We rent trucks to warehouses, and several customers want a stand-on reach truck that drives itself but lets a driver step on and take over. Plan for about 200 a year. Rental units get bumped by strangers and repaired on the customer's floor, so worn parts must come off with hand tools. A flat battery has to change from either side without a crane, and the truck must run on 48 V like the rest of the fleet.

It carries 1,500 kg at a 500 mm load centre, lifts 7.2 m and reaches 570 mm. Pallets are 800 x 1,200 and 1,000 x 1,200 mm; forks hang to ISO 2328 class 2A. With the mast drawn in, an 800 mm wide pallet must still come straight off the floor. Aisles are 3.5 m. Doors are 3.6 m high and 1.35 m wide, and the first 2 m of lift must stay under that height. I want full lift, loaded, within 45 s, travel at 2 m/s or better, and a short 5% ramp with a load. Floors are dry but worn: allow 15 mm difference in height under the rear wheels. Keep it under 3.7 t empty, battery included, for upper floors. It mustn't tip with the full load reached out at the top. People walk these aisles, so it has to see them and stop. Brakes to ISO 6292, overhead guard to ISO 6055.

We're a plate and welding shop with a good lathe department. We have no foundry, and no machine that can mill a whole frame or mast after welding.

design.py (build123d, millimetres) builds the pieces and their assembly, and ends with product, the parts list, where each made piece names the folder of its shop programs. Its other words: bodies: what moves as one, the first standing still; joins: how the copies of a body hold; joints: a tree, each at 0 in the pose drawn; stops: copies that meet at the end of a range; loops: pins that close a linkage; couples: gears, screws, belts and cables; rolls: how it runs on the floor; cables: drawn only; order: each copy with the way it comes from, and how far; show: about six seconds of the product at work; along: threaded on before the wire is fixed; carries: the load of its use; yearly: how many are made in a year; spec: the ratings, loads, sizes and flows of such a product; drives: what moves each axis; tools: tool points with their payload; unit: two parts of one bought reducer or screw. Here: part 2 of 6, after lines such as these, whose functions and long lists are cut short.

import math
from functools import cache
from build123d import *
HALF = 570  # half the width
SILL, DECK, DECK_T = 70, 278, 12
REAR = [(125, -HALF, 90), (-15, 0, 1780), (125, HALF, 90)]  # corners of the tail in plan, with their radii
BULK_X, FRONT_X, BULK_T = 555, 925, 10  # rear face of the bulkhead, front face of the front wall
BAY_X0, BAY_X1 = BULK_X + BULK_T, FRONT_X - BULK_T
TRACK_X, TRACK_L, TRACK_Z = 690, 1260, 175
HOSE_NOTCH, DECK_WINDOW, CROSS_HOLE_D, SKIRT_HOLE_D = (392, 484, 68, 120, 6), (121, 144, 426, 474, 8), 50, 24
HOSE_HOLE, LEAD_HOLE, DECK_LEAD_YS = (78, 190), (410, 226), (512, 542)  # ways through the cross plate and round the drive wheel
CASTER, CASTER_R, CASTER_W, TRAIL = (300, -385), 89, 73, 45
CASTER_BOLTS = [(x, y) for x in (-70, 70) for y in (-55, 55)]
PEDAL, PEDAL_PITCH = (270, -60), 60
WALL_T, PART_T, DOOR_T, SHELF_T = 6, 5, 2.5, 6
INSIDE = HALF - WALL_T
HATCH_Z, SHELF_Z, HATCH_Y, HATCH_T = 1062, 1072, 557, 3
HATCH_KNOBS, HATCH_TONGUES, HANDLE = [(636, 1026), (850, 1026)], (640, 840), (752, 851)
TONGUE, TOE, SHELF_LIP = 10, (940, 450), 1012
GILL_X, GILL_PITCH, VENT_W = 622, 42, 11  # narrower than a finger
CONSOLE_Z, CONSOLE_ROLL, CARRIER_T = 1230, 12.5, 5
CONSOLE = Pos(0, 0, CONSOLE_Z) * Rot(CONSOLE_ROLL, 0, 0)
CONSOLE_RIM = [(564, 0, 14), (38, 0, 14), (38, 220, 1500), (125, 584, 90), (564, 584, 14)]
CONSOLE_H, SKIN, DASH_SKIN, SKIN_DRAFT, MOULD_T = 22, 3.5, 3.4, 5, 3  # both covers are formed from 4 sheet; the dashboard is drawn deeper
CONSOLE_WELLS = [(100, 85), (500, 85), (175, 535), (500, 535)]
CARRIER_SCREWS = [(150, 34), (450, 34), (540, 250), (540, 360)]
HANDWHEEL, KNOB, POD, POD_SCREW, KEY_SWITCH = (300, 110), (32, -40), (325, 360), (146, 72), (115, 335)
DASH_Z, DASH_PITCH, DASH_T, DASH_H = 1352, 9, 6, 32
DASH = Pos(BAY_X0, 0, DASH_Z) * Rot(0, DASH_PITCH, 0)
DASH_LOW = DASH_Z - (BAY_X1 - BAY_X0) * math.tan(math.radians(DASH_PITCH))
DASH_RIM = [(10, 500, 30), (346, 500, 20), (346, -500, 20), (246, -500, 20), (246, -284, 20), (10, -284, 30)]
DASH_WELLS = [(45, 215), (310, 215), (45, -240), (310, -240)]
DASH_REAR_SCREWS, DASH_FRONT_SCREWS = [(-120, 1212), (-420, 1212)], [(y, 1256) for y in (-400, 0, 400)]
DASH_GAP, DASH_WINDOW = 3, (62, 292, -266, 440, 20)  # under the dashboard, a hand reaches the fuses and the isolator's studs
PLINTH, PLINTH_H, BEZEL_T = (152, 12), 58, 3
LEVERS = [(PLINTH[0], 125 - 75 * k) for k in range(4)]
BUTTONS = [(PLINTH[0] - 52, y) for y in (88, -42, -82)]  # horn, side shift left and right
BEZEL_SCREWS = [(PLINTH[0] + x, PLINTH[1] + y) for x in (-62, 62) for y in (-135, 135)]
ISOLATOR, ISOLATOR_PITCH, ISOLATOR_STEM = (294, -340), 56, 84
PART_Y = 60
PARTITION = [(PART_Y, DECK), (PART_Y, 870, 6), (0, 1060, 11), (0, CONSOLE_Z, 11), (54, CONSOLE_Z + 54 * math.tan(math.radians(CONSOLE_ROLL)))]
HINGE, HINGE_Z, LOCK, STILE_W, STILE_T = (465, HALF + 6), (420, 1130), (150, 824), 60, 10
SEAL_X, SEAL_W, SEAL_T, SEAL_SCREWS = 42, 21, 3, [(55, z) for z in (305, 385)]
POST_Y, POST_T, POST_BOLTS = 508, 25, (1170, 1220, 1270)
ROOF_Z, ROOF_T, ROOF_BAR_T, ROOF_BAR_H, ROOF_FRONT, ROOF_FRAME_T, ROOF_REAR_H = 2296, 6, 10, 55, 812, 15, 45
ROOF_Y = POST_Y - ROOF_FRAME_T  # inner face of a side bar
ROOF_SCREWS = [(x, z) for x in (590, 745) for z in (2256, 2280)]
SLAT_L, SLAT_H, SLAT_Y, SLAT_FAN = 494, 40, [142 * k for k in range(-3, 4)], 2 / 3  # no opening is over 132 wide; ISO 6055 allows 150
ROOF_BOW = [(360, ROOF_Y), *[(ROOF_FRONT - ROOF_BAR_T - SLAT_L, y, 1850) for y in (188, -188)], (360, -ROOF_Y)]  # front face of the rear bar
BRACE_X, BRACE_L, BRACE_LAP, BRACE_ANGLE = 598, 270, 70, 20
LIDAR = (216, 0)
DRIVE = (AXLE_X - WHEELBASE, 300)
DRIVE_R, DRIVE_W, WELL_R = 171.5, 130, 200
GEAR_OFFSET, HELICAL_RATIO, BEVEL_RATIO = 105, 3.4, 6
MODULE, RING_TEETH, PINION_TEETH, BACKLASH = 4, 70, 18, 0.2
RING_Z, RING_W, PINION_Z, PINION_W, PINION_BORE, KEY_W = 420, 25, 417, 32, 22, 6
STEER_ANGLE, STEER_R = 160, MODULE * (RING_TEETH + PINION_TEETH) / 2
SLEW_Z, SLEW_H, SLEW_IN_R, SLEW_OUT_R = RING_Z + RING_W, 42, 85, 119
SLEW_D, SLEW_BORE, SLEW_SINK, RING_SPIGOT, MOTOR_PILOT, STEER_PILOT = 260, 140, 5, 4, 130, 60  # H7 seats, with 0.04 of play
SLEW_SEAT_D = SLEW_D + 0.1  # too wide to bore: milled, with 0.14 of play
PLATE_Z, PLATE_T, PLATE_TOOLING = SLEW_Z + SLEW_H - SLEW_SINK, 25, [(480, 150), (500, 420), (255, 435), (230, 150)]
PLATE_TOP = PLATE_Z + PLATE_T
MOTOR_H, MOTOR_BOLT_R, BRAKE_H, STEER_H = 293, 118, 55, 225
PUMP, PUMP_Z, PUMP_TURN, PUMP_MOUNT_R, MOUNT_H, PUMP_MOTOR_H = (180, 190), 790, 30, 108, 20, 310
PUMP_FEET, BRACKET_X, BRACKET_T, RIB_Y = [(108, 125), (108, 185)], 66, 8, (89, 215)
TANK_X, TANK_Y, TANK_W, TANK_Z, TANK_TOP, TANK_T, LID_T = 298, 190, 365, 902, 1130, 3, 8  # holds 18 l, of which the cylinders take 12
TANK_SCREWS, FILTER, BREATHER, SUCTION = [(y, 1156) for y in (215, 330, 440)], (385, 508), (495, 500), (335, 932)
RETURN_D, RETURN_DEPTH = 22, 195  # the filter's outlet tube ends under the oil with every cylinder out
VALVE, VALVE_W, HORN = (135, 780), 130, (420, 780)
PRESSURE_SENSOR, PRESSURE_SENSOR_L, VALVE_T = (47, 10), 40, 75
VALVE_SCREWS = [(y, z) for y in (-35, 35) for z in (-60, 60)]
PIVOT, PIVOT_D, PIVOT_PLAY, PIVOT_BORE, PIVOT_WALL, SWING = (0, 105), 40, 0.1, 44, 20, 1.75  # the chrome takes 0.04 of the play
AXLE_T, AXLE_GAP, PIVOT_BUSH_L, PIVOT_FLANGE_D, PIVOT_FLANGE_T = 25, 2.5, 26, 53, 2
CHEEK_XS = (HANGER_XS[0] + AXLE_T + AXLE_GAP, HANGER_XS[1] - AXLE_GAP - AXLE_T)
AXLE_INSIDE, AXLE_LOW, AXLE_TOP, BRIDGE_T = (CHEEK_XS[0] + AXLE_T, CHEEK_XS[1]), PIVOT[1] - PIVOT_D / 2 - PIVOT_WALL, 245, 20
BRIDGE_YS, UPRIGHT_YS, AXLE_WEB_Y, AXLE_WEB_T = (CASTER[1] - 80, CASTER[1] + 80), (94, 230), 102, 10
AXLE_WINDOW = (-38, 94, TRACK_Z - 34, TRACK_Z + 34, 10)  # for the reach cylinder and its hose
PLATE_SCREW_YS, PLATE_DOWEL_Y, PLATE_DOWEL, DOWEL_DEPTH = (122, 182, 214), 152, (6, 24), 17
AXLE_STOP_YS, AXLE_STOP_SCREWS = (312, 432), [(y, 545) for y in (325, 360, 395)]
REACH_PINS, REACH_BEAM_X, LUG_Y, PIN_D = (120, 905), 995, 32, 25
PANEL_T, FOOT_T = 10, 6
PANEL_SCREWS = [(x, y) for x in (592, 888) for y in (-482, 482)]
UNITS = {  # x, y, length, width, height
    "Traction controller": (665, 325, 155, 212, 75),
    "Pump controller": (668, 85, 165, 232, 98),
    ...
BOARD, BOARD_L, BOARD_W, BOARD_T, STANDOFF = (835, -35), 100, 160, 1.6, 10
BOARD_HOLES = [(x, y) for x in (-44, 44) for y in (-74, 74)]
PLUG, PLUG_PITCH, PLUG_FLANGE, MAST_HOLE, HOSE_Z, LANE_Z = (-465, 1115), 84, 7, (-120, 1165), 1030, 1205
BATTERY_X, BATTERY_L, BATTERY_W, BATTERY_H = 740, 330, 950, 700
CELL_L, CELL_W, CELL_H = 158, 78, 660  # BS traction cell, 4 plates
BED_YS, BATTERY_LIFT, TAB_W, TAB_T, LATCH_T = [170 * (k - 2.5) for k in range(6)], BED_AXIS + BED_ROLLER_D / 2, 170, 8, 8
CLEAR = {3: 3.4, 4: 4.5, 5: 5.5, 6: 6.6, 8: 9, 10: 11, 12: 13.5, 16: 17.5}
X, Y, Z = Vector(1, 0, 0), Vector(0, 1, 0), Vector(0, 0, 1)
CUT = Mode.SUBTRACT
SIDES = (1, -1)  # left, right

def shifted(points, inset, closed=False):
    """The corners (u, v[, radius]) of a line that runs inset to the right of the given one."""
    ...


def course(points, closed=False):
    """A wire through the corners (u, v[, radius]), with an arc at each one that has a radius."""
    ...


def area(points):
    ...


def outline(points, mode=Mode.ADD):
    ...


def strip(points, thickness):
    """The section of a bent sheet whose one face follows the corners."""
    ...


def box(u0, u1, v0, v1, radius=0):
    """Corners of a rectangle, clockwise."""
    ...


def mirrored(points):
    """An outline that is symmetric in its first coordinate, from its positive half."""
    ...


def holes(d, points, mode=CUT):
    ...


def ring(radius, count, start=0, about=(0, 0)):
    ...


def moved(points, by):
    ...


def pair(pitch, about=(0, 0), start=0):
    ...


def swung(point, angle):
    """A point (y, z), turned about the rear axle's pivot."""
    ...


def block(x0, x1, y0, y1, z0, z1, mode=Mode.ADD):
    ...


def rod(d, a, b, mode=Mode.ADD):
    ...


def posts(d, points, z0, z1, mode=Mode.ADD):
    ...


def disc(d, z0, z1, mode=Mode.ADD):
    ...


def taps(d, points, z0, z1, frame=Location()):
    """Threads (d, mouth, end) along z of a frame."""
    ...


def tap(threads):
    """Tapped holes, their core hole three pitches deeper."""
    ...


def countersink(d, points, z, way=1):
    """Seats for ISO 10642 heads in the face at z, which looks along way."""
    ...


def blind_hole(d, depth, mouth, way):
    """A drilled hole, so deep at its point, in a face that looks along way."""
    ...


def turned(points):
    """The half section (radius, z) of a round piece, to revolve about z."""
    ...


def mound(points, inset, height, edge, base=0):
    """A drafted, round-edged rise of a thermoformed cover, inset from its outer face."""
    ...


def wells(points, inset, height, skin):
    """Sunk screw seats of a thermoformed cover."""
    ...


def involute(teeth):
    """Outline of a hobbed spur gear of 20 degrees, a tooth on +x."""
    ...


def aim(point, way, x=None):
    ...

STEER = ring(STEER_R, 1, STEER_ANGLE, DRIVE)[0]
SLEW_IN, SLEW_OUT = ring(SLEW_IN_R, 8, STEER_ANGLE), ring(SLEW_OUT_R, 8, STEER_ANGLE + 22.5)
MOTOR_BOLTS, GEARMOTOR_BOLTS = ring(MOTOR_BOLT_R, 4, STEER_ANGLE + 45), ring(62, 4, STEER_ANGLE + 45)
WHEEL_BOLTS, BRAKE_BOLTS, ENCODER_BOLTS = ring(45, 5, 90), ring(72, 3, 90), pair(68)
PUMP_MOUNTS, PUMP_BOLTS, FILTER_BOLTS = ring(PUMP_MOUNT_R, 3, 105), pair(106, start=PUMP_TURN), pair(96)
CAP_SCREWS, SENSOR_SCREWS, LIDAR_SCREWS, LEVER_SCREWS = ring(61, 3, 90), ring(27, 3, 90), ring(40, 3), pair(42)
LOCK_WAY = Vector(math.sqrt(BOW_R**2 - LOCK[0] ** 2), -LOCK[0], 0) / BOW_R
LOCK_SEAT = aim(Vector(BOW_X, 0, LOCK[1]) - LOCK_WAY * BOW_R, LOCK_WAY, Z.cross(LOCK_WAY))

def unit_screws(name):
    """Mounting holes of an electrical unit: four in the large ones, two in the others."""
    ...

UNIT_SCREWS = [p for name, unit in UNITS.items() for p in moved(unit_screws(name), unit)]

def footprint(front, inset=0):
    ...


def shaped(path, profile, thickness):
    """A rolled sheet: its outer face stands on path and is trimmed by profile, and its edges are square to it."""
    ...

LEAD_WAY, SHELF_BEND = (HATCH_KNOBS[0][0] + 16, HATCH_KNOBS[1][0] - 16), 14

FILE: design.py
def make_shelf():
    """Between the doors' thumb screws its edges stay flat, 60 above the tray: there the battery runs out with its leads and plug lying on it"""
    with BuildPart() as p:
        with BuildSketch(Plane.YZ.offset(BAY_X0)):
            strip([(-HATCH_Y, SHELF_LIP), (-HATCH_Y, SHELF_Z, SHELF_BEND), (HATCH_Y, SHELF_Z, SHELF_BEND), (HATCH_Y, SHELF_LIP)], SHELF_T)
        extrude(amount=BAY_X1 - BAY_X0)
        for s in SIDES:
            block(*LEAD_WAY, *sorted((s * (HATCH_Y - SHELF_BEND - SHELF_T), s * HALF)), SHELF_LIP, SHELF_Z, CUT)
        block(LEAD_WAY[0] + SHELF_T, LEAD_WAY[1] - SHELF_T, -HATCH_Y, HATCH_Y, SHELF_Z - SHELF_T, SHELF_Z)
        posts(6, PANEL_SCREWS, SHELF_Z - SHELF_T, SHELF_Z, CUT)
        for x, z in HATCH_KNOBS:
            rod(6, (x, -HALF, z), (x, HALF, z), CUT)
    return p.part


def make_partition():
    with BuildPart() as p:
        with BuildSketch(Plane.YZ.offset(46)):
            strip(PARTITION, PART_T)
        extrude(amount=BULK_X - 46)
        tap(taps(5, CARRIER_SCREWS[:2], 0, -PART_T, CONSOLE))
        for x, z in SEAL_SCREWS:
            rod(5, (x, PART_Y, z), (x, PART_Y + PART_T, z), CUT)
    return p.part


def make_console_ledge():
    with BuildPart() as p:
        with BuildSketch():
            outline([(BULK_X, 225), (528, 225, 6), (528, 385, 6), (BULK_X, 385)])
            holes(5, CARRIER_SCREWS[2:])
        extrude(amount=8)
    return p.part


def make_door_keeper():
    with BuildPart() as p:
        with BuildSketch():
            outline([(0, -20), (0, 20), (48, 20, 8), (48, -20, 8)])
        extrude(amount=PART_T)
    return p.part


def make_rear_door():
    with BuildSketch(Plane.YZ) as back:
        low, top = DECK + 4, lambda y: CONSOLE_Z - 3 + y * math.tan(math.radians(CONSOLE_ROLL))
        outline([(PART_Y, low, 10), PARTITION[1][:2], PARTITION[2][:2], (0, top(0)), (INSIDE, top(INSIDE)), (600, top(INSIDE)), (600, low)])
    with BuildPart() as p:
        add(shaped([REAR[0][:2], *REAR[1:], (HINGE[0] - 2, HALF)], Solid.extrude(back.sketch.face(), (BULK_X, 0, 0)), DOOR_T))
        with BuildSketch(Plane((80, 450, 0), x_dir=(0.24, 1, 0), z_dir=(1, -0.24, 0))):
            with Locations(*[(0, 692 + 62 * k) for k in range(6)]):
                SlotOverall(88, VENT_W, rotation=18)
        extrude(amount=30, mode=CUT)
        rod(19.5, LOCK_SEAT.position - LOCK_WAY * 5, LOCK_SEAT.position + LOCK_WAY * 5, CUT)
    return p.part


def make_door_stile():
    """Backs the hinges, and keeps the door's flat side from twisting under the weight of its bow"""
    with BuildPart() as p:
        with BuildSketch():
            outline(box(HINGE[0] - 5 - STILE_W, HINGE[0] - 5, DECK + 30, CONSOLE_Z + 80, 8))
        extrude(amount=STILE_T)
    return p.part


def make_door_seal():
    """Its lip covers the gap between the partition and the rear door."""
    with BuildPart() as p:
        with BuildSketch(Plane.YZ.offset(SEAL_X)):
            strip([(0, CONSOLE_Z - 10), PARTITION[2], (*PARTITION[1][:2], 10), (PART_Y, DECK + 10)], SEAL_T)
        extrude(amount=SEAL_W)
        for x, z in SEAL_SCREWS:
            rod(CLEAR[5], (x, PART_Y - SEAL_T, z), (x, PART_Y, z), CUT)
    return p.part


def make_hinge_half(upper):
    with BuildPart() as p:
        z0, z1, way = (40, 80, -1) if upper else (0, 40, 1)
        disc(11.6, z0, z1)
        block(min(3 * way, 22 * way), max(3 * way, 22 * way), -6, -3, z0, z1)
        disc(6.1 if upper else 6, 40, 71 if upper else 70, CUT if upper else Mode.ADD)
    return p.part


def make_lock_barrel():
    with BuildPart() as p:
        revolve(turned([(6, -3), (11, -3), (13, -1), (13, 0), (9.5, 0), (9.5, 21.8), (6, 21.8)]))
    return p.part


def make_panel_nut():
    with BuildPart() as p:
        with BuildSketch():
            RegularPolygon(11, 6, major_radius=False)
            Circle(9.5, mode=CUT)
        extrude(amount=4)
    return p.part


def make_lock_cam():
    with BuildPart() as p:
        revolve(turned([(0, -5), (8, -5), (8, -3.1), (5.95, -3.1), (5.95, 22), (0, 22)]))
        with BuildSketch(Plane.XY.offset(22)):
            outline(box(-62, 10, -10, 10, 9))
        extrude(amount=4)
        block(-4, 4, -1, 1, -5, 2, CUT)
    return p.part


def make_battery_door(right):
    with BuildPart() as p:
        with BuildSketch():
            outline(box(BAY_X0 + 2, BAY_X1 - 2, DECK + 1, HATCH_Z - 11, 4))
            with Locations(*[(x, DECK) for x in HATCH_TONGUES]):
                Rectangle(40, 2 * TONGUE)
            holes(CLEAR[6], HATCH_KNOBS)
            if right:
                outline(box(BAY_X1 - 20, TOE[0], DECK + 1, TOE[1], 4))
                holes(CLEAR[5], pair(80, HANDLE))
                with Locations((760, 361)):
                    SlotOverall(130, 24, mode=CUT)
        extrude(amount=HATCH_T)
    return p.part


def make_door_knob():
    with BuildPart() as p:
        revolve(turned([(0, -10), (3, -10), (3, 0), (15, 0), (15, 11, 3), (0, 11)]))
    return p.part


HANDLE_TAPS = taps(5, pair(80), 0, 6)


def make_handle_leaf():
    with BuildPart() as p:
        block(-60, 60, -11, 11, 0, 13)
        fillet(p.edges().filter_by(Axis.X).group_by(Axis.Z)[-1], 5)
        for s in SIDES:
            rod(8.1, (s * 48, 0, 6.5), (s * 60, 0, 6.5), CUT)
        tap(HANDLE_TAPS)
    return p.part


def make_handle_bail():
    with BuildPart() as p:
        path = course([(49, 0), (74, 0, 12), (74, -66, 20), (-74, -66, 20), (-74, 0, 12), (-49, 0)])
        with BuildSketch(Plane.YZ.offset(49)):
            Circle(4)
        sweep(path=path)
    return p.part


def make_floor_mat():
    with BuildPart() as p:
        with BuildSketch():
            outline(footprint(BULK_X - 6, 8))
            outline(box(0, BULK_X, PART_Y - 2, HALF), CUT)
            with Locations(PEDAL):
                SlotOverall(126, 90, mode=CUT)
            with Locations(*[(345, -510 + 36 * k) for k in range(11)]):
                SlotOverall(340, 12, mode=CUT)
            with Locations(*[(445, -114 + 36 * k) for k in range(5)]):
                SlotOverall(140, 12, mode=CUT)
            with Locations(*[(82 + y * y / 3560, y) for y in range(-420, 30, 40)]):
                SlotOverall(40, 12, mode=CUT)
        extrude(amount=8)
    return p.part


def make_kick_strip():
    with BuildPart() as p:
        with BuildSketch():
            outline(box(2 - INSIDE, PART_Y - 2, DECK + 10, 460, 4))
        extrude(amount=4)
    return p.part


PEDAL_TAPS = taps(5, pair(PEDAL_PITCH), 0, 10)


def make_pedal():
    with BuildPart() as p:
        with BuildSketch():
            SlotOverall(120, 84)
        extrude(amount=22)
        fillet(p.edges().group_by(Axis.Z)[-1], 7)
        tap(PEDAL_TAPS)
    return p.part


def make_knee_pad():
    with BuildPart() as p:
        with BuildSketch(Plane.YZ.offset(108)):
            strip([(0, 1190), PARTITION[2], (PART_Y * 120 / 190, 940)], 10)
        extrude(amount=330)
    return p.part


PAD_BACK, PAD_FACE = -88, 30  # from the mould's parting


def make_back_pad():
    rim = [(100, 1065, 50), (100, 1255, 220), (210, 1512, 80), (464, 1512, 80), (512, 1350, 220), (512, 1065, 50)]
    back = [(204, 1075, 50), (204, 1255, 220), (236, 1502, 70), (456, 1502, 70), (504, 1350, 220), (504, 1075, 50)]
    level = lambda points, z: Pos(0, 0, z) * area([(q[0] - 300, 1280 - q[1], q[2]) for q in points])
    with BuildPart() as p:
        loft([level(back, PAD_BACK), level(rim, 0)], ruled=True)
        loft([level(shifted(rim, inset, True), z) for inset, z in ((0, 0), (5, 13), (17, 24), (38, PAD_FACE))])
    return p.part


def make_arm_rest():
    with BuildPart() as p:
        level = lambda inset: area(box(inset - 142, 142 - inset, inset - 136, 136 - inset, 50 - inset / 2))
        top = Pos(0, 0, 80) * Rot(0, -DASH_PITCH, 0)
        loft([level(0), top * Pos(0, 0, -30) * level(4)], ruled=True)
        loft([top * Pos(0, 0, z) * level(inset) for inset, z in ((4, -30), (8, -15), (18, -4), (36, 0))])
    return p.part


# ---------------------------------------------------------------- console and dashboard
def make_console_carrier():
    with BuildPart() as p:
        with BuildSketch():
            outline(CONSOLE_RIM)
            outline(box(102, 490, 190, 490, 50), CUT)
            holes(20, [HANDWHEEL])
            holes(CLEAR[5], CARRIER_SCREWS + moved(SENSOR_SCREWS, HANDWHEEL))
            holes(5, CONSOLE_WELLS)
        extrude(amount=CARRIER_T)
    return p.part


def console_body(inset):
    with BuildPart() as p:
        add(mound(CONSOLE_RIM, inset, CONSOLE_H, 8))
        with Locations(HANDWHEEL):
            boss = shifted([(0, CONSOLE_H + 9), (86, CONSOLE_H + 9, 8), (94, 5)], inset)
            add(Solid.revolve(turned([*boss, (0, boss[-1][1])]), 360, Axis.Z))
        wells(CONSOLE_WELLS, inset, CONSOLE_H, SKIN)
    return p.part


POD_SCREWS = pair(2 * POD_SCREW[0], (POD[0], POD[1] + POD_SCREW[1]))


def make_console():
    room = console_body(SKIN)
    with BuildPart() as p:
        add(console_body(0))
        add(room, mode=CUT)
        posts(CLEAR[5], CONSOLE_WELLS, 0, SKIN, CUT)
        posts(20, [HANDWHEEL, KEY_SWITCH, (POD[0], POD[1] + POD_SCREW[1])], 0, 40, CUT)
        posts(CLEAR[4], POD_SCREWS, 0, 40, CUT)
    return p.part


POD_FACE, POD_RECESS = Plane((0, 31, 41), x_dir=X, z_dir=(0, -82, 62)), 4


def pod_body(inset):
    arch, side = mirrored([(165, 0), (112, 82, 120)])[::-1], [(0, 0), (62, 82, 6), (104, 82, 30), (126, 0)]
    foot = lambda points: [(points[0][0], -5), *points, (points[-1][0], -5)]
    with BuildPart() as p:
        extrude(Plane.XZ * area(foot(shifted(arch, inset))), 130, dir=Y)
        extrude(Plane.YZ * area(foot(shifted(side, inset))), 170, both=True, mode=Mode.INTERSECT)
        split(bisect_by=Plane.XY)
        with BuildSketch(POD_FACE.offset(-POD_RECESS - inset)):  # the display's recess, its rim so flat that it draws upward
            outline(shifted(mirrored([(104, -33, 8), (89, 31, 26)])[::-1], -0.32 * inset, True))
        extrude(amount=POD_RECESS + 1, taper=-55, mode=CUT)
    return p.part


def make_display_pod():
    outside, room = pod_body(0), pod_body(MOULD_T)
    with BuildPart() as p:
        add(outside)
        add(room, mode=CUT)
        for x, y in pair(2 * POD_SCREW[0], (0, POD_SCREW[1])):  # screw bosses
            add(Solid.make_cone(3.5, 3.8, 33, Plane((x, y, 0))) & outside)
            add(Solid.make_cone(1.52, 1.3, 25, Plane((x, y, 0))), mode=CUT)
        add(Solid.make_cone(9, 8, 40, Plane((0, 35, 15))), mode=CUT)  # cable
    return p.part


def make_display():
    with BuildPart() as p:
        with BuildSketch():
            outline(mirrored([(101, -30, 6), (87, 28, 24)]))
        extrude(amount=5)
    return p.part


def make_pod_screw():
    with BuildPart() as p:
        revolve(turned([(0, -16), (1.75, -13.2), (1.75, 0), (3.3, 0), (3.3, 2.9, 1.5), (0, 2.9)]))
    return p.part


def make_key_switch():
    with BuildPart() as p:
        revolve(turned([(0, -45), (8, -45), (8, -16), (9.5, -16), (9.5, 0), (19, 0), (16, 9), (0, 9)]))
        with BuildSketch(Plane.XZ):
            outline(box(-12, 12, 8, 32, 6))
        extrude(amount=3, both=True)
    return p.part


SENSOR_TAPS = taps(5, SENSOR_SCREWS, 0, -10)
HANDWHEEL_Z, HANDWHEEL_R, HANDWHEEL_LIP, HANDWHEEL_SCREW_Z, HANDWHEEL_RIB_Z, SHAFT_FLAT = 40, 79, 15, 25, 19, 5
SHAFT_TAP = taps(5, [(0, 0)], HANDWHEEL_Z + 22, HANDWHEEL_Z + 10)


def make_steering_sensor():
    with BuildPart() as p:
        disc(70, -55, 0)
        disc(12.1, -45, 0, CUT)
        disc(30.1, -40, -30, CUT)
        tap(SENSOR_TAPS)
    return p.part


def make_steering_sensor_shaft():
    with BuildPart() as p:
        disc(12, -44, HANDWHEEL_Z + 22)
        disc(30, -39.95, -30.05)
        block(-6, 6, -6, -SHAFT_FLAT, HANDWHEEL_Z - 1, HANDWHEEL_Z + 22, CUT)
        tap(SHAFT_TAP)
    return p.part


def handwheel_body(inset):
    top = shifted([(0, HANDWHEEL_SCREW_Z), (6, HANDWHEEL_SCREW_Z), (7, 35, 4), (22, 35, 4), (26, 31), (62, 31), (66, 36, 4), (78, 36, 7), (HANDWHEEL_R, HANDWHEEL_LIP)], inset)
    with BuildPart() as p:
        revolve(turned([*top[:-1], (top[-1][0], HANDWHEEL_LIP), (0, HANDWHEEL_LIP)]))
        add([Solid.make_cone(9 + inset, 10 + inset, 25, Plane((x, y, HANDWHEEL_LIP))) for x, y in ring(HANDWHEEL_R + 5, 12, 15)], mode=CUT)  # finger grips
    return p.part


def make_handwheel():
    outside, room = handwheel_body(0), handwheel_body(MOULD_T)
    with BuildPart() as p:
        add(outside)
        add(room, mode=CUT)
        add(Solid.make_cone(8.6, 9.1, HANDWHEEL_SCREW_Z - 1))
        r, turn, z = math.hypot(*KNOB), math.degrees(math.atan2(KNOB[1], KNOB[0])), HANDWHEEL_RIB_Z
        for k in (0, 90):  # ribs, which cross at the shaft's boss; the first runs through the knob's
            add(Solid.extrude_taper(Rot(0, 0, turn + k) * Pos(0, 0, z) * area(box(-90, 90, -0.8, 0.8)), (0, 0, 36 - z), -0.7) & outside)
        revolve(turned([(r - 0.8, z), (r + 0.8, z), (r + 0.95, 29), (r - 0.95, 29)]))
        add(Solid.make_cone(7, 7.2, 29 - z, Plane((*KNOB, z))))
        with BuildSketch():
            Circle(6.25)
            outline(box(-7, 7, -7, -SHAFT_FLAT - 0.25), CUT)
        extrude(amount=HANDWHEEL_SCREW_Z - MOULD_T, taper=0.55, mode=CUT)
        disc(CLEAR[5], 0, 35, CUT)
        add(Solid.make_cone(CLEAR[8] / 2, CLEAR[8] / 2 - 0.15, 14, Plane((*KNOB, z - 1))), mode=CUT)
    return p.part


def make_spinner_knob():
    with BuildPart() as p:
        revolve(turned([(0, -22), (4, -22), (4, 0), (9, 0), (9, 14), (14, 20), (30, 52, 14), (14, 70, 18), (0, 70)]))
    return p.part


def make_dash_plate():
    """Its rear flange is screwed tight to the bulkhead; the front one stands clear of the wall, and hangs on the ends of three screws."""
    front = BAY_X1 - DASH_GAP
    with BuildPart() as p:
        with BuildSketch(Plane.XZ):
            strip([(BAY_X0, 1192), (BAY_X0, DASH_Z, 12), (front, DASH_LOW + DASH_GAP * math.tan(math.radians(DASH_PITCH)), 12), (front, 1236)], DASH_T)
        extrude(amount=INSIDE - 1, both=True)
        with BuildSketch(Plane(DASH)):
            for s in SIDES:
                outline([(u, s * v) for u, v in ((258, POST_Y - 7), (400, POST_Y - 7), (400, HALF), (336, HALF), (336, POST_Y + POST_T + 3), (258, POST_Y + POST_T + 3))])
            outline(box(*DASH_WINDOW))
            holes(20, [ISOLATOR], Mode.ADD)
            holes(CLEAR[5], pair(ISOLATOR_PITCH, ISOLATOR, 90), Mode.ADD)
            holes(5, DASH_WELLS, Mode.ADD)
        extrude(amount=80, both=True, mode=CUT)
        block(BAY_X0, BAY_X0 + DASH_T, 40, INSIDE, 1192, 1240, CUT)  # way for the cables
        for d, x, screws in ((6, BAY_X0, DASH_REAR_SCREWS), (CLEAR[6], front - DASH_T, DASH_FRONT_SCREWS)):
            for y, z in screws:
                rod(d, (x, y, z), (x + DASH_T, y, z), CUT)
    return p.part


def dash_body(inset):
    with BuildPart() as p:
        add(mound(DASH_RIM, inset, DASH_H, 10))
        add(mound(box(PLINTH[0] - 98, PLINTH[0] + 98, PLINTH[1] - 172, PLINTH[1] + 172, 40), inset, PLINTH_H, 10, 10))
        tray = mound(box(55, 300, -460, -262, 40), -inset, DASH_H - 2, 8)  # tray for papers
        add(Pos(0, 0, DASH_H + 8) * Rot(180, 0, 0) * tray, mode=CUT)
        top = max(p.faces().filter_by(Plane.XY).filter_by(lambda f: abs(f.center().Z - DASH_H + inset) < 0.01), key=lambda f: f.area)
        fillet(max(top.inner_wires(), key=lambda w: w.center().Y).edges(), DASH_SKIN + 1.5 - inset)
        wells(DASH_WELLS, inset, DASH_H, DASH_SKIN)
    return p.part


def make_dashboard():
    room = dash_body(DASH_SKIN)
    with BuildPart() as p:
        add(dash_body(0))
        add(room, mode=CUT)
        posts(CLEAR[5], DASH_WELLS, 0, DASH_SKIN, CUT)
        posts(56, LEVERS, 0, PLINTH_H, CUT)
        posts(32, BUTTONS, 0, PLINTH_H, CUT)
        posts(20, [ISOLATOR], 0, DASH_H, CUT)
        posts(CLEAR[4], BEZEL_SCREWS, 0, PLINTH_H, CUT)
    return p.part


def make_lever_bezel():
    with BuildPart() as p:
        with BuildSketch():
            with Locations(PLINTH):
                RectangleRounded(160, 308, 24)
            holes(30, LEVERS)
            holes(19.5, BUTTONS)
            holes(CLEAR[4], BEZEL_SCREWS + [q for lever in LEVERS for q in moved(LEVER_SCREWS, lever)])
        extrude(amount=BEZEL_T)
    return p.part


LEVER_TAPS, LEVER_PIVOT = taps(4, LEVER_SCREWS, 0, -11), 52


def make_lever_base():
    with BuildPart() as p:
        revolve(turned([(0, -60), (26, -60), (26, 0), (13, 0), (13, 30), (10, LEVER_PIVOT + 4), (0, LEVER_PIVOT + 4)]))
        with Locations((0, 0, LEVER_PIVOT)):
            Sphere(7.55, mode=CUT)
        tap(LEVER_TAPS)
    return p.part


def make_lever(grip):
    with BuildPart() as p:
        Sphere(7.5)
        handle = [(3, 30), (7, 36), (12, 88, 5), (0, 92)] if grip else [(3, 58), (0, 58)]
        revolve(turned([(0, 0), (3, 0), *handle]))
    return p.part


def make_push_button():
    with BuildPart() as p:
        revolve(turned([(0, -36), (8, -36), (8, -16), (9.5, -16), (9.5, 0), (11.5, 0), (10.5, 2), (7.5, 2), (7.5, 5, 1.5), (0, 5)]))
    return p.part


ISOLATOR_TAPS = taps(5, pair(ISOLATOR_PITCH, start=90), 0, -12)


def make_isolator():
    with BuildPart() as p:
        block(-32, 32, -38, 38, -75, 0)
        disc(18, 0, ISOLATOR_STEM)
        disc(8, ISOLATOR_STEM, ISOLATOR_STEM + 14)
        for y in (-20, 20):
            rod(8, (-32, y, -55), (-48, y, -55))
        tap(ISOLATOR_TAPS)
    return p.part


def make_stop_button():
    with BuildPart() as p:
        revolve(turned([(4, 0), (16, 0), (18, 16), (36, 20), (36, 40, 12), (0, 46), (0, 16), (4, 16)]))
    return p.part


# ---------------------------------------------------------------- overhead guard
def make_guard_post():
    with BuildPart() as p:
        with BuildSketch():
            low = ROOF_Z - ROOF_BAR_H
            rear = [(828, SHELF_Z), (828, 1620, 3000), (765, 2150, 150), (705, low, 60), (560, low)]
            outline([*rear, (560, ROOF_Z), (818, ROOF_Z), (BAY_X1, 1640, 3500), (BAY_X1, SHELF_Z)])
            holes(CLEAR[10], ROOF_SCREWS)
        extrude(amount=POST_T)
        tap([(12, Vector(BAY_X1, z, POST_T / 2), Vector(BAY_X1 - 24, z, POST_T / 2)) for z in POST_BOLTS])
    return p.part

def make_roof_plate():
    with BuildPart() as p:
        with BuildSketch():
            edge = POST_Y + POST_T
            outline([(140, -510, 30), (140, 510, 30), (560, edge), (826, edge, 30), (826, -edge, 30), (560, -edge)])
            outline([(*ROOF_BOW[0], 12), *ROOF_BOW[1:3], (*ROOF_BOW[3], 12), (778, -ROOF_Y, 20), (778, ROOF_Y, 20)], CUT)
            holes(70, pair(850, (240, 0), 90))
            holes(24, [LIDAR])
            holes(CLEAR[6], moved(LIDAR_SCREWS, LIDAR))
        extrude(amount=ROOF_T)
    return p.part


def make_roof_side():
    with BuildPart() as p:
        with BuildSketch():
            outline(box(ROOF_BOW[0][0] - 22, ROOF_FRONT, ROOF_Z - ROOF_BAR_H, ROOF_Z))
            holes(10, ROOF_SCREWS)
        extrude(amount=ROOF_FRAME_T)
    return p.part


def make_roof_front():
    with BuildPart() as p:
        with BuildSketch():
            outline(box(-ROOF_Y, ROOF_Y, ROOF_Z - ROOF_BAR_H, ROOF_Z))
        extrude(amount=ROOF_BAR_T)
    return p.part


def make_roof_slat():
    with BuildPart() as p:
        with BuildSketch():
            outline([(0, 0), (SLAT_L, 0), (SLAT_L, -18), (SLAT_L - 160, -SLAT_H), (0, -SLAT_H)])
        extrude(amount=ROOF_BAR_T / 2, both=True)
    return p.part


def make_roof_brace():
    """The short outer slat, which laps onto the side bar."""
    with BuildPart() as p:
        with BuildSketch():
            strip([ring(BRACE_L, 1, 180 + BRACE_ANGLE)[0], (0, 0, 2 * ROOF_BAR_T + 5), (BRACE_LAP, 0)], ROOF_BAR_T)
        extrude(amount=SLAT_H)
    return p.part


def make_roof_rear():
    """Carries the slats' rear ends over the driver's head to the side bars."""
    with BuildPart() as p:
        with BuildSketch():
            way = Vector(ROOF_BOW[1][:2]) - Vector(ROOF_BOW[0])
            end = Vector(ROOF_BOW[0]) + way.normalized() * ROOF_FRAME_T * way.X / way.Y  # its square ends leave a vee for the seam
            strip([(end.X, end.Y), *ROOF_BOW[1:3], (end.X, -end.Y)], ROOF_FRAME_T)
        extrude(amount=ROOF_REAR_H)
    return p.part


LIDAR_TAPS = taps(6, LIDAR_SCREWS, 0, 12)


def make_lidar():
    with BuildPart() as p:
        revolve(turned([(0, 0), (58, 0), (58, 40), (50, 108, 10), (0, 108)]))
        tap(LIDAR_TAPS)
    return p.part


def make_lidar_head():
    with BuildPart() as p:
        revolve(turned([(0, 108), (38, 108), (34, 156, 5), (0, 156)]))
    return p.part


# ---------------------------------------------------------------- rear axle
def make_axle_hanger():
    with BuildPart() as p:
        with BuildSketch():
            outline(mirrored([(150, DECK - DECK_T), (150, 120, 30), (60, AXLE_LOW, 30)]))
            outline(box(-LUG_Y, LUG_Y, TRACK_Z - 31, TRACK_Z + 31, 6), CUT)
            holes(CROSS_HOLE_D - 14, [HOSE_HOLE])
            holes(PIVOT_D, [PIVOT])
        extrude(amount=AXLE_T)
        rod(10, (*PIVOT, AXLE_T / 2), (PIVOT[0], AXLE_LOW, AXLE_T / 2), CUT)
    return p.part


def make_axle_cheek():
    """The pad on its tip meets the deck at the end of the swing. The drive wheel is lowered past its upright."""
    (tip, root), (inner, outer), under = BRIDGE_YS, UPRIGHT_YS, 2 * CASTER_R + 8
    with BuildPart() as p:
        with BuildSketch():
            pad = [swung((y, DECK - DECK_T), SWING) for y in (tip, tip + 60)]
            upright = [(inner, AXLE_TOP, 15), (inner, PLATE_Z), (outer, PLATE_Z), (outer - 30, 230, 100), (outer - 30, 130, 40), (130, AXLE_LOW, 40)]
            outline([*pad, (tip + 70, AXLE_TOP), *upright, (-60, AXLE_LOW, 40), (root - 25, under, 60), (pad[0][0], under, 10)])
            outline(box(*AXLE_WINDOW), CUT)
            holes(PIVOT_BORE, [PIVOT])
        extrude(amount=AXLE_T)
        tap([(12, Vector(y, PLATE_Z, AXLE_T / 2), Vector(y, PLATE_Z - 30, AXLE_T / 2)) for y in PLATE_SCREW_YS])
        blind_hole(PLATE_DOWEL[0], DOWEL_DEPTH, (PLATE_DOWEL_Y, PLATE_Z, AXLE_T / 2), Y)
    return p.part


def make_axle_web():
    with BuildPart() as p:
        with BuildSketch():
            outline(box(*AXLE_INSIDE, AXLE_LOW + 10, RING_Z + RING_W))
        extrude(amount=AXLE_WEB_T)
    return p.part


def make_caster_bridge():
    with BuildPart() as p:
        with BuildSketch():
            outline(box(*AXLE_INSIDE, *BRIDGE_YS))
            holes(CLEAR[12], moved(CASTER_BOLTS, CASTER))
        extrude(amount=BRIDGE_T)
        countersink(12, moved(CASTER_BOLTS, CASTER), BRIDGE_T)
    return p.part


DIMPLE_D, DIMPLE_DEPTH = 10.2, 7.7
PIVOT_HALF = BAY_X0 - DRIVE[0]
PIVOT_DIMPLE_Z = PIVOT_HALF - AXLE_T / 2


def dimples(d, z):
    """Drilled seats in a bar of d, at z to both sides of its middle, in which set screws stand and pin it."""
    for s in SIDES:
        blind_hole(DIMPLE_D, DIMPLE_DEPTH, (0, d / 2, s * z), Y)


def pivot_section(d):
    nose = PIVOT_D / 2 - 1
    end = [(d / 2, PIVOT_HALF - 3 * (d / 2 - nose)), (nose, PIVOT_HALF), (0, PIVOT_HALF)]
    return turned(end + [(r, -z) for r, z in end[::-1]])


def make_pivot_shaft():
    with BuildPart() as p:
        revolve(pivot_section(PIVOT_D - PIVOT_PLAY))
        dimples(PIVOT_D, PIVOT_DIMPLE_Z)
    return p.part


def make_axle_stop():
    """The drive plate meets it at the other end of the swing."""
    with BuildPart() as p:
        with BuildSketch():
            face, top = [swung((y, PLATE_TOP), SWING) for y in AXLE_STOP_YS], AXLE_STOP_SCREWS[0][1] + 25
            outline([*face, (face[1][0], top, 8), (face[0][0], top, 8)])
            holes(10, AXLE_STOP_SCREWS)
        extrude(amount=AXLE_T)
    return p.part


def make_dowel(d, length):
    with BuildPart() as p:
        disc(d, 0, length)
        chamfer(p.edges().filter_by(GeomType.CIRCLE), 0.5)
    return p.part


def make_lined_bush(bore, housing, length):
    """A wrapped steel bush with a PTFE lining, to ISO 3547; the bore is as it stands when pressed in."""
    with BuildPart() as p:
        inside, outside = bore / 2, housing / 2 + 0.04
        revolve(turned([(inside + 0.4, 0), (outside - 0.5, 0), (outside, 1), (outside, length), (inside + 0.4, length), (inside, length - 0.4), (inside, 0.4)]))
    return p.part


def make_pivot_bush():
    """Its flange takes the drive wheel's push and drag to a hanger."""
    sleeve = make_lined_bush(PIVOT_D, PIVOT_BORE, PIVOT_BUSH_L)
    with BuildPart() as p:
        disc(PIVOT_FLANGE_D, 0, PIVOT_FLANGE_T)
        disc(PIVOT_BORE, 0, PIVOT_FLANGE_T, CUT)
        add(Pos(0, 0, PIVOT_FLANGE_T - PIVOT_BUSH_L) * sleeve)
    return p.part


# ---------------------------------------------------------------- drive unit; gearbox pieces stand on the floor under the steering axis
PLATE_SCREWS = [(x + AXLE_T / 2, y) for x in CHEEK_XS for y in PLATE_SCREW_YS]
PLATE_DOWELS = [(x + AXLE_T / 2, PLATE_DOWEL_Y) for x in CHEEK_XS]


def drive_plate_blank():
    with BuildPart() as p:
        with BuildSketch():
            rear, front, inner = CHEEK_XS[0] - 12, BULK_X - 5, UPRIGHT_YS[0] + 6
            outline([(rear, inner, 10), (rear, 250, 60), (105, 320, 40), (165, 460, 40), (front, 460, 20), (front, inner, 10)])
            holes(MOTOR_PILOT, [DRIVE])
            holes(STEER_PILOT, [STEER])
            holes(CLEAR[12], PLATE_SCREWS)
            holes(PLATE_DOWEL[0], PLATE_DOWELS)
            holes(CLEAR[10], moved(SLEW_OUT, DRIVE))
            holes(10, moved(MOTOR_BOLTS, DRIVE))
            holes(8, moved(GEARMOTOR_BOLTS, STEER))
            holes(CLEAR[6], PLATE_TOOLING)
        extrude(amount=PLATE_T)
    return p.part


def make_drive_plate():
    """The seats of slewing bearing and motors are machined in one set-up."""
    blank = drive_plate_blank()
    with BuildPart() as p:
        add(blank)
        posts(SLEW_SEAT_D, [DRIVE], 0, SLEW_SINK, CUT)
    return p.part


SLEW_RACE = [(102, 5), (102, 14), (109, 21), (102, 28), (102, SLEW_H - 5)]
SLEW_TAPS, SLEW_SEAT = taps(10, SLEW_OUT, SLEW_H, SLEW_H - 24), 26


def make_slewing_outer_ring():
    with BuildPart() as p:
        rim = SLEW_D / 2 - 0.02
        revolve(turned([(rim, 5), *[(r + 0.05, z) for r, z in SLEW_RACE], (102.05, SLEW_H), (rim - 1, SLEW_H), (rim, SLEW_H - 1)]))
        tap(SLEW_TAPS)
    return p.part


def make_slewing_inner_ring():
    with BuildPart() as p:
        revolve(turned([(SLEW_BORE / 2, 1), (SLEW_BORE / 2 + 1, 0), (102, 0), *SLEW_RACE[:-1], (102, SLEW_H - 6), (SLEW_BORE / 2, SLEW_H - 6)]))
        posts(CLEAR[10], SLEW_IN, 0, SLEW_H, CUT)
        posts(18, SLEW_IN, SLEW_SEAT, SLEW_H, CUT)
    return p.part


RING_BORE, SPIGOT_D = 120, SLEW_BORE - 0.04


def make_ring_gear():
    with BuildPart() as p:
        extrude(involute(RING_TEETH), RING_W)
        disc(SPIGOT_D, RING_W, RING_W + RING_SPIGOT)  # centres the slewing bearing's inner ring
        disc(RING_BORE, 0, RING_W + RING_SPIGOT, CUT)
        posts(CLEAR[10], ring(SLEW_IN_R, 8), 0, RING_W, CUT)
    return p.part


KEY_TOP = PINION_BORE / 2 + 2.8  # DIN 6885 keyway


def make_steering_pinion():
    with BuildPart() as p:
        extrude(involute(PINION_TEETH), PINION_W)
        disc(PINION_BORE, 0, PINION_W, CUT)
        block(0, KEY_TOP, -KEY_W / 2, KEY_W / 2, 0, PINION_W, CUT)
    return p.part


GEARMOTOR_TAPS = taps(4, ENCODER_BOLTS, STEER_H, STEER_H - 10)
PINION_TAP = taps(8, [(0, 0)], 1, 20)


def make_steering_gearmotor():
    with BuildPart() as p:
        with BuildSketch():
            RectangleRounded(104, 104, 8, rotation=STEER_ANGLE)
            holes(CLEAR[8], GEARMOTOR_BOLTS)
        extrude(amount=10)
        pilot = STEER_PILOT / 2 - 0.02
        revolve(turned([(0, -12), (pilot - 1, -12), (pilot, -11), (pilot, 0), (44, 0), (44, 85), (52, 85), (52, 110), (49, 110), (49, 195), (52, 195), (52, STEER_H), (0, STEER_H)]))
        disc(28.1, -12, 20, CUT)
        disc(60.1, 20, 40, CUT)
        tap(GEARMOTOR_TAPS)
    return p.part


def make_steering_output():
    with BuildPart() as p:
        top = PLATE_TOP - PINION_Z
        revolve(turned([(0, 1), (PINION_BORE / 2 - 0.01, 1), (PINION_BORE / 2 - 0.01, PINION_W), (14, PINION_W), (14, top + 20.05), (30, top + 20.05), (30, top + 39.95), (0, top + 39.95)]))
        block(PINION_BORE / 2 - 3.5, 12, -KEY_W / 2, KEY_W / 2, 4, 29, CUT)
        tap(PINION_TAP)
    return p.part


def make_pinion_key():
    with BuildPart() as p:
        block(PINION_BORE / 2 - 3.5, PINION_BORE / 2 + 2.5, -KEY_W / 2, KEY_W / 2, 4, 29)
    return p.part


def make_pinion_washer():
    with BuildPart() as p:
        disc(28, 0, 3)
        disc(CLEAR[8], 0, 3, CUT)
    return p.part


def make_shaft_encoder():
    with BuildPart() as p:
        with BuildSketch():
            SlotOverall(80, 24)
            holes(CLEAR[4], ENCODER_BOLTS)
        extrude(amount=4)
        disc(56, 0, 28)
        disc(13, 0, 18, CUT)
    return p.part


GEARBOX_TAPS = taps(10, SLEW_IN, RING_Z, RING_Z - 14)
AXLE = aim((0, 0, DRIVE_R), Y)  # along the drive axle, toward the gearbox
WHEEL_TAPS = taps(12, WHEEL_BOLTS, 5, 21)


def make_gearbox_housing():
    column = [(0, GEAR_OFFSET)]
    with BuildPart() as p:
        disc(120, 350, 400)
        posts(178, column, 350, 400)
        revolve(turned([(0, 400), (72, 400), (72, RING_Z - 14), (100, RING_Z - 14), (100, RING_Z), (59.95, RING_Z), (59.95, RING_Z + 6), (0, RING_Z + 6)]))
        posts(66, column, DRIVE_R, 350)
        rod(224, (0, 72, DRIVE_R), (0, 142, DRIVE_R))
        rod(104, (0, 24, DRIVE_R), (0, 72, DRIVE_R))
        posts(166, column, 358, 394, CUT)
        disc(52, 358, 394, CUT)
        disc(36.1, 394, RING_Z + 6, CUT)
        posts(52, column, 260, 358, CUT)
        rod(208, (0, 80, DRIVE_R), (0, 134, DRIVE_R), CUT)
        rod(80, (0, 24, DRIVE_R), (0, 80, DRIVE_R), CUT)
        for d, a, b in GEARBOX_TAPS:
            rod(d, a, b, CUT)
    return p.part


def make_gearbox_input():
    with BuildPart() as p:
        revolve(turned([(0, 358.1), (23.5, 358.1), (23.5, 393.9), (18, 393.9), (18, 424), (12, 424), (11, 423), (11, 385), (0, 385)]))
    return p.part


def make_gearbox_bevel_shaft():
    with BuildPart() as p:
        revolve(turned([(0, 240), (12, 240), (17, 270), (19, 289.9), (15, 289.9), (15, 350.1), (19, 350.1), (19, 362), (81, 362), (81, 390), (0, 390)]))
    return p.part


def make_gearbox_output():
    with BuildPart() as p:
        flange = [(0, -6), (20, -6), (20, 5), (62, 5), (62, 21), (28, 21), (28, 25.9), (22.5, 25.9), (22.5, 72.1), (28, 72.1), (28, 82)]
        revolve(turned([*flange, (98, 82), (98, 87), (68, 92), (62, 90), (0, 90)]))
        for d, a, b in WHEEL_TAPS:
            rod(d, a, b, CUT)
    return p.part


def make_taper_bearing(bore, outside):
    with BuildPart() as p:
        disc(outside, 0, 20)
        disc(bore + 0.06, 0, 20, CUT)
    return p.part


def make_drive_wheel():
    with BuildPart() as p:
        w = DRIVE_W / 2
        revolve(turned([(20.1, -10), (115, -10), (132, -w), (DRIVE_R, -w, 10), (DRIVE_R, w, 10), (135, w), (122, 5), (20.1, 5)]))
        posts(CLEAR[12], WHEEL_BOLTS, -10, 5, CUT)
    return p.part


def motor_shell(radius, height):
    """Half section of an induction motor with its two end shields."""
    r = radius + 6
    return [(r, 0), (r, 40), (radius, 40), (radius, height - 70), (r, height - 70), (r, height - 6), (radius, height)]


def vents(radius, height):
    with Locations((0, 0, height - 38)), PolarLocations(radius + 6, 20, 9):
        Box(12, 14, 40, mode=CUT)


STATOR_TAPS, BRAKE_TAPS = taps(6, BRAKE_BOLTS, MOTOR_H, MOTOR_H - 14), taps(4, ENCODER_BOLTS, BRAKE_H, BRAKE_H - 10)


def make_traction_stator():
    with BuildPart() as p:
        inside = [(15.05, MOTOR_H), (15.05, MOTOR_H - 30), (56, MOTOR_H - 30), (56, 30), (15.05, 30), (15.05, -8)]
        pilot = MOTOR_PILOT / 2 - 0.02
        revolve(turned([(pilot - 1, -8), (pilot, -7), (pilot, 0), *motor_shell(98, MOTOR_H), *inside]))
        posts(36, MOTOR_BOLTS, 0, 14)
        posts(CLEAR[10], MOTOR_BOLTS, 0, 14, CUT)
        vents(98, MOTOR_H)
        block(-40, 40, -114, -90, 235, 275)
        for x in (-30, 0, 30):
            rod(8, (x, -114, 255), (x, -128, 255))
        tap(STATOR_TAPS)
    return p.part


def make_traction_rotor():
    with BuildPart() as p:
        low, top = 386 - PLATE_TOP, MOTOR_H + BRAKE_H
        core = [(15, 30.1), (22, 30.1), (22, 55), (55, 55), (55, MOTOR_H - 55), (22, MOTOR_H - 55), (22, MOTOR_H - 30.1), (15, MOTOR_H - 30.1)]
        revolve(turned([(0, low), (9.5, low), (11, low + 1.5), (11, low + 38), (15, low + 38), *core, (15, top - 10), (6, top - 10), (6, top + 15), (0, top + 15)]))
    return p.part


def make_traction_brake():
    with BuildPart() as p:
        revolve(turned([(15.1, 0), (84, 0), (84, 8), (80, 8), (80, 18), (84, 18), (84, BRAKE_H - 2), (82, BRAKE_H), (15.1, BRAKE_H)]))
        posts(CLEAR[6], BRAKE_BOLTS, 0, BRAKE_H, CUT)
        tap(BRAKE_TAPS)
    return p.part


# ---------------------------------------------------------------- hydraulic unit
def make_pump_bracket():
    with BuildPart() as p:
        with BuildSketch(Plane.XZ.offset(-85)):
            strip([(128, DECK), (BRACKET_X, DECK, 20), (BRACKET_X, PUMP_Z, 20), (304, PUMP_Z)], BRACKET_T)
        extrude(amount=-165)
        with BuildSketch(Plane.XY.offset(PUMP_Z)):
            outline([(112, 240), (132, 314, 18), (200, 314, 18), (236, 240)])
        extrude(amount=-BRACKET_T)
        for d, points in ((240, [(DRIVE[0], swung((DRIVE[1], PUMP_Z), SWING / 2)[0])]), (138, [PUMP]), (8, moved(PUMP_MOUNTS, PUMP))):
            posts(d, points, PUMP_Z - BRACKET_T, PUMP_Z, CUT)
        posts(8, PUMP_FEET, DECK, DECK + BRACKET_T, CUT)
        with BuildSketch(Plane.YZ.offset(BRACKET_X)):
            outline([(140, 400, 12), (115, 690, 15), (198, 690, 15), (173, 400, 12)])
        extrude(amount=BRACKET_T, mode=CUT)
    return p.part


def make_pump_rib():
    with BuildPart() as p:
        with BuildSketch():
            x, low, high = BRACKET_X + BRACKET_T, DECK + BRACKET_T, PUMP_Z - BRACKET_T
            outline([(x + 14, low), (x, low + 14), (x, high - 14), (x + 14, high), (110, high), (124, low)])
        extrude(amount=BRACKET_T)
    return p.part


MOUNT_TAP = taps(8, [(0, 0)], MOUNT_H, MOUNT_H - 10)


def make_rubber_mount():
    with BuildPart() as p:
        disc(30, 0, MOUNT_H)
        disc(8, -10, 0)
        tap(MOUNT_TAP)
    return p.part


PUMP_TAPS, PUMP_PORTS = taps(10, PUMP_BOLTS, 0, 20), pair(116, start=PUMP_TURN + 90)


def make_pump_motor():
    with BuildPart() as p:
        revolve(turned([(41.3, 0), *motor_shell(84, PUMP_MOTOR_H), (0, PUMP_MOTOR_H), (0, 25), (41.3, 25)]))
        for x, y in PUMP_MOUNTS:
            posts(30, [(x, y), (0.87 * x, 0.87 * y)], 0, 12)
        posts(CLEAR[8], PUMP_MOUNTS, 0, 12, CUT)
        vents(84, PUMP_MOTOR_H)
        posts(8, [(0, y) for y in (-30, 0, 30)], PUMP_MOTOR_H, PUMP_MOTOR_H + 16)
        tap(PUMP_TAPS)
    return p.part


def make_gear_pump():
    with BuildPart() as p:
        with BuildSketch():
            SlotOverall(130, 30, rotation=PUMP_TURN)  # SAE A two-bolt flange
            Circle(47.5)
            holes(CLEAR[10], PUMP_BOLTS)
        extrude(amount=-14)
        with BuildSketch():
            RectangleRounded(84, 100, 22, rotation=PUMP_TURN)
        extrude(amount=-115)
        disc(82.55, 0, 6)
        disc(16, 6, 24)
        rod(26, *[(x, y, -75) for x, y in PUMP_PORTS])
    return p.part


def make_tank_shell():
    with BuildPart() as p:
        with BuildSketch(Plane.XZ.offset(-TANK_Y)):
            strip([(BULK_X, TANK_TOP + 45), (BULK_X, TANK_Z, 2 * TANK_T), (TANK_X, TANK_Z)], TANK_T)
        extrude(amount=-TANK_W)
        for y, z in TANK_SCREWS:
            rod(CLEAR[8], (BULK_X - TANK_T, y, z), (BULK_X, y, z), CUT)
    return p.part


def make_tank_wall():
    back, floor, y0, y1 = BULK_X - TANK_T, TANK_Z + TANK_T, TANK_Y + 3, TANK_Y + TANK_W - 3
    with BuildPart() as p:
        with BuildSketch(Plane.XY.offset(floor)):
            strip([(back, y0), (TANK_X, y0, 2 * TANK_T), (TANK_X, y1, 2 * TANK_T), (back, y1)], TANK_T)
        extrude(amount=TANK_TOP - floor)
        fillet(p.edges().filter_by(Axis.Y).group_by(Axis.X)[-1].group_by(Axis.Z)[0], TANK_T)  # lies in the shell's bend
        rod(28.4, (TANK_X, *SUCTION), (TANK_X + TANK_T, *SUCTION), CUT)
    return p.part


def make_tank_lid():
    with BuildPart() as p:
        with BuildSketch():
            outline(box(TANK_X, BULK_X - TANK_T, TANK_Y, TANK_Y + TANK_W))
            holes(68, [FILTER])
            holes(6, moved(FILTER_BOLTS, FILTER))
            holes(18, [BREATHER])
        extrude(amount=LID_T)
    return p.part


def make_tank_spigot():
    with BuildPart() as p:
        disc(28, 0, 50)
        disc(24, 0, 50, CUT)
    return p.part


def make_hose_union(pipe, bore):
    with BuildPart() as p:
        with BuildSketch(Plane.XY.offset(-16)):
            RegularPolygon(pipe / 2 + 4, 6, major_radius=False)
        extrude(amount=24)
        disc(bore + 10, 8, 26)
        disc(pipe, -16, 0, CUT)
        disc(bore, 0, 26, CUT)
    return p.part


def make_return_filter():
    with BuildPart() as p:
        with BuildSketch():
            SlotOverall(116, 40)
            holes(CLEAR[6], FILTER_BOLTS)
        extrude(amount=7)
        revolve(turned([(0, -140), (33, -140), (33, 0), (40, 0), (40, 55, 10), (0, 60)]))
        rod(26, (0, 0, 28), (0, -55, 28))
        disc(RETURN_D, -RETURN_DEPTH, -140)
        disc(RETURN_D - 3, -RETURN_DEPTH, -140, CUT)
    return p.part


def make_breather_cap():
    with BuildPart() as p:
        revolve(turned([(0, -110), (2, -110), (2, -12), (9, -12), (9, 0), (16, 0), (16, 20), (26, 22), (26, 48, 5), (0, 48)]))
    return p.part


VALVE_TAPS = taps(8, VALVE_SCREWS, 0, -18)


def make_valve_block():
    with BuildPart() as p:
        block(-VALVE_W / 2, VALVE_W / 2, -80, 80, -VALVE_T, 0)
        posts(22, [PRESSURE_SENSOR], -VALVE_T - PRESSURE_SENSOR_L, -VALVE_T)
        for z in (-52, 0, 52):  # coils
            for x in (-19, -56):
                rod(34, (VALVE_W / 2, z, x), (VALVE_W / 2 + 55, z, x))
        tap(VALVE_TAPS)
    return p.part


def make_horn():
    with BuildPart() as p:
        revolve(turned([(0, 10), (4, 10), (4, 0), (18, 0), (22, -16), (45, -20), (45, -28), (30, -36), (0, -36)]))
    return p.part


# ---------------------------------------------------------------- electrics
def make_controller_panel():
    with BuildPart() as p:
        with BuildSketch():
            outline(box(BAY_X0 + 10, BAY_X1 - 10, -498, 498, 8))
            holes(CLEAR[6], PANEL_SCREWS)
            holes(5, UNIT_SCREWS)
            holes(3, moved(BOARD_HOLES, BOARD))
        extrude(amount=PANEL_T)
    return p.part


def terminals(name):
    """The power studs on top of a unit."""
    count = {"Traction controller": 5, "Pump controller": 5, "Steering controller": 2, "Converter": 2, "Contactor": 2, "Main fuse": 2, "Branch fuses": 4}.get(name, 0)
    return [(0, 32 * (k - (count - 1) / 2)) for k in range(count)]


def make_unit(name):
    _, _, length, width, height = UNITS[name]
    with BuildPart() as p:
        with BuildSketch():
            RectangleRounded(length, width, 4)
            holes(CLEAR[5], unit_screws(name))
        extrude(amount=FOOT_T)
        with BuildSketch():
            RectangleRounded(length - 4, width - 32, 6)
        extrude(amount=height)
        if terminals(name):
            posts(10, terminals(name), height, height + 12)
        if name in ("Computer", "Converter"):  # cooling ribs
            for x in range(20, length // 2 - 6, 10):
                for s in SIDES:
                    block(s * x - 2, s * x + 2, -width / 2, width / 2, height - 10, height, CUT)
        if name == "Fan":
            rod(88, (0, -width / 2, 58), (0, width / 2, 58), CUT)
            rod(36, (0, -10, 58), (0, 10, 58))
            block(-46, 46, -2, 2, 52, 64)
            block(-6, 6, -2, 2, 12, 104)
    return p.part


def make_interface_board():
    with BuildPart() as p:
        with BuildSketch():
            Rectangle(BOARD_L, BOARD_W)
            holes(3.2, BOARD_HOLES)
        extrude(amount=BOARD_T)
    return p.part


STANDOFF_TAP = taps(3, [(0, 0)], STANDOFF, STANDOFF - 6)


def make_standoff():
    with BuildPart() as p:
        with BuildSketch():
            RegularPolygon(2.75, 6, major_radius=False)
        extrude(amount=STANDOFF)
        disc(3, -6, 0)
        tap(STANDOFF_TAP)
    return p.part


def make_battery_plug():
    with BuildPart() as p:
        with BuildSketch():
            RectangleRounded(PLUG_PITCH + 18, 44, 6)
            holes(CLEAR[6], pair(PLUG_PITCH))
        extrude(amount=PLUG_FLANGE)
        with BuildSketch():
            RectangleRounded(68, 40, 6)
        extrude(amount=95)
    return p.part


CELLS = [(s * (CELL_L / 2 + 0.5), CELL_W * (k - 5.5)) for s in SIDES for k in range(12)[::s]]  # in the order of the current


def make_battery_tray():
    with BuildPart() as p:
        block(-BATTERY_L / 2, BATTERY_L / 2, -BATTERY_W / 2, BATTERY_W / 2, 0, BATTERY_H)
        block(6 - BATTERY_L / 2, BATTERY_L / 2 - 6, 6 - BATTERY_W / 2, BATTERY_W / 2 - 6, 8, BATTERY_H, CUT)
        with BuildSketch():  # a tab at each end enters the latch, and has the eye by which the battery is pulled
            tab = [(TAB_W / 2, BATTERY_W / 2 + 15), (TAB_W / 2 - 30, BATTERY_W / 2 + 55)]
            outline(mirrored([(u, -v) for u, v in tab[::-1]] + tab))
            holes(25, pair(BATTERY_W + 60, start=90))
        extrude(amount=TAB_T)
        for x in (-100, 100):  # lifting eyes
            rod(25, (x, -BATTERY_W, BATTERY_H - 26), (x, BATTERY_W, BATTERY_H - 26), CUT)
    return p.part
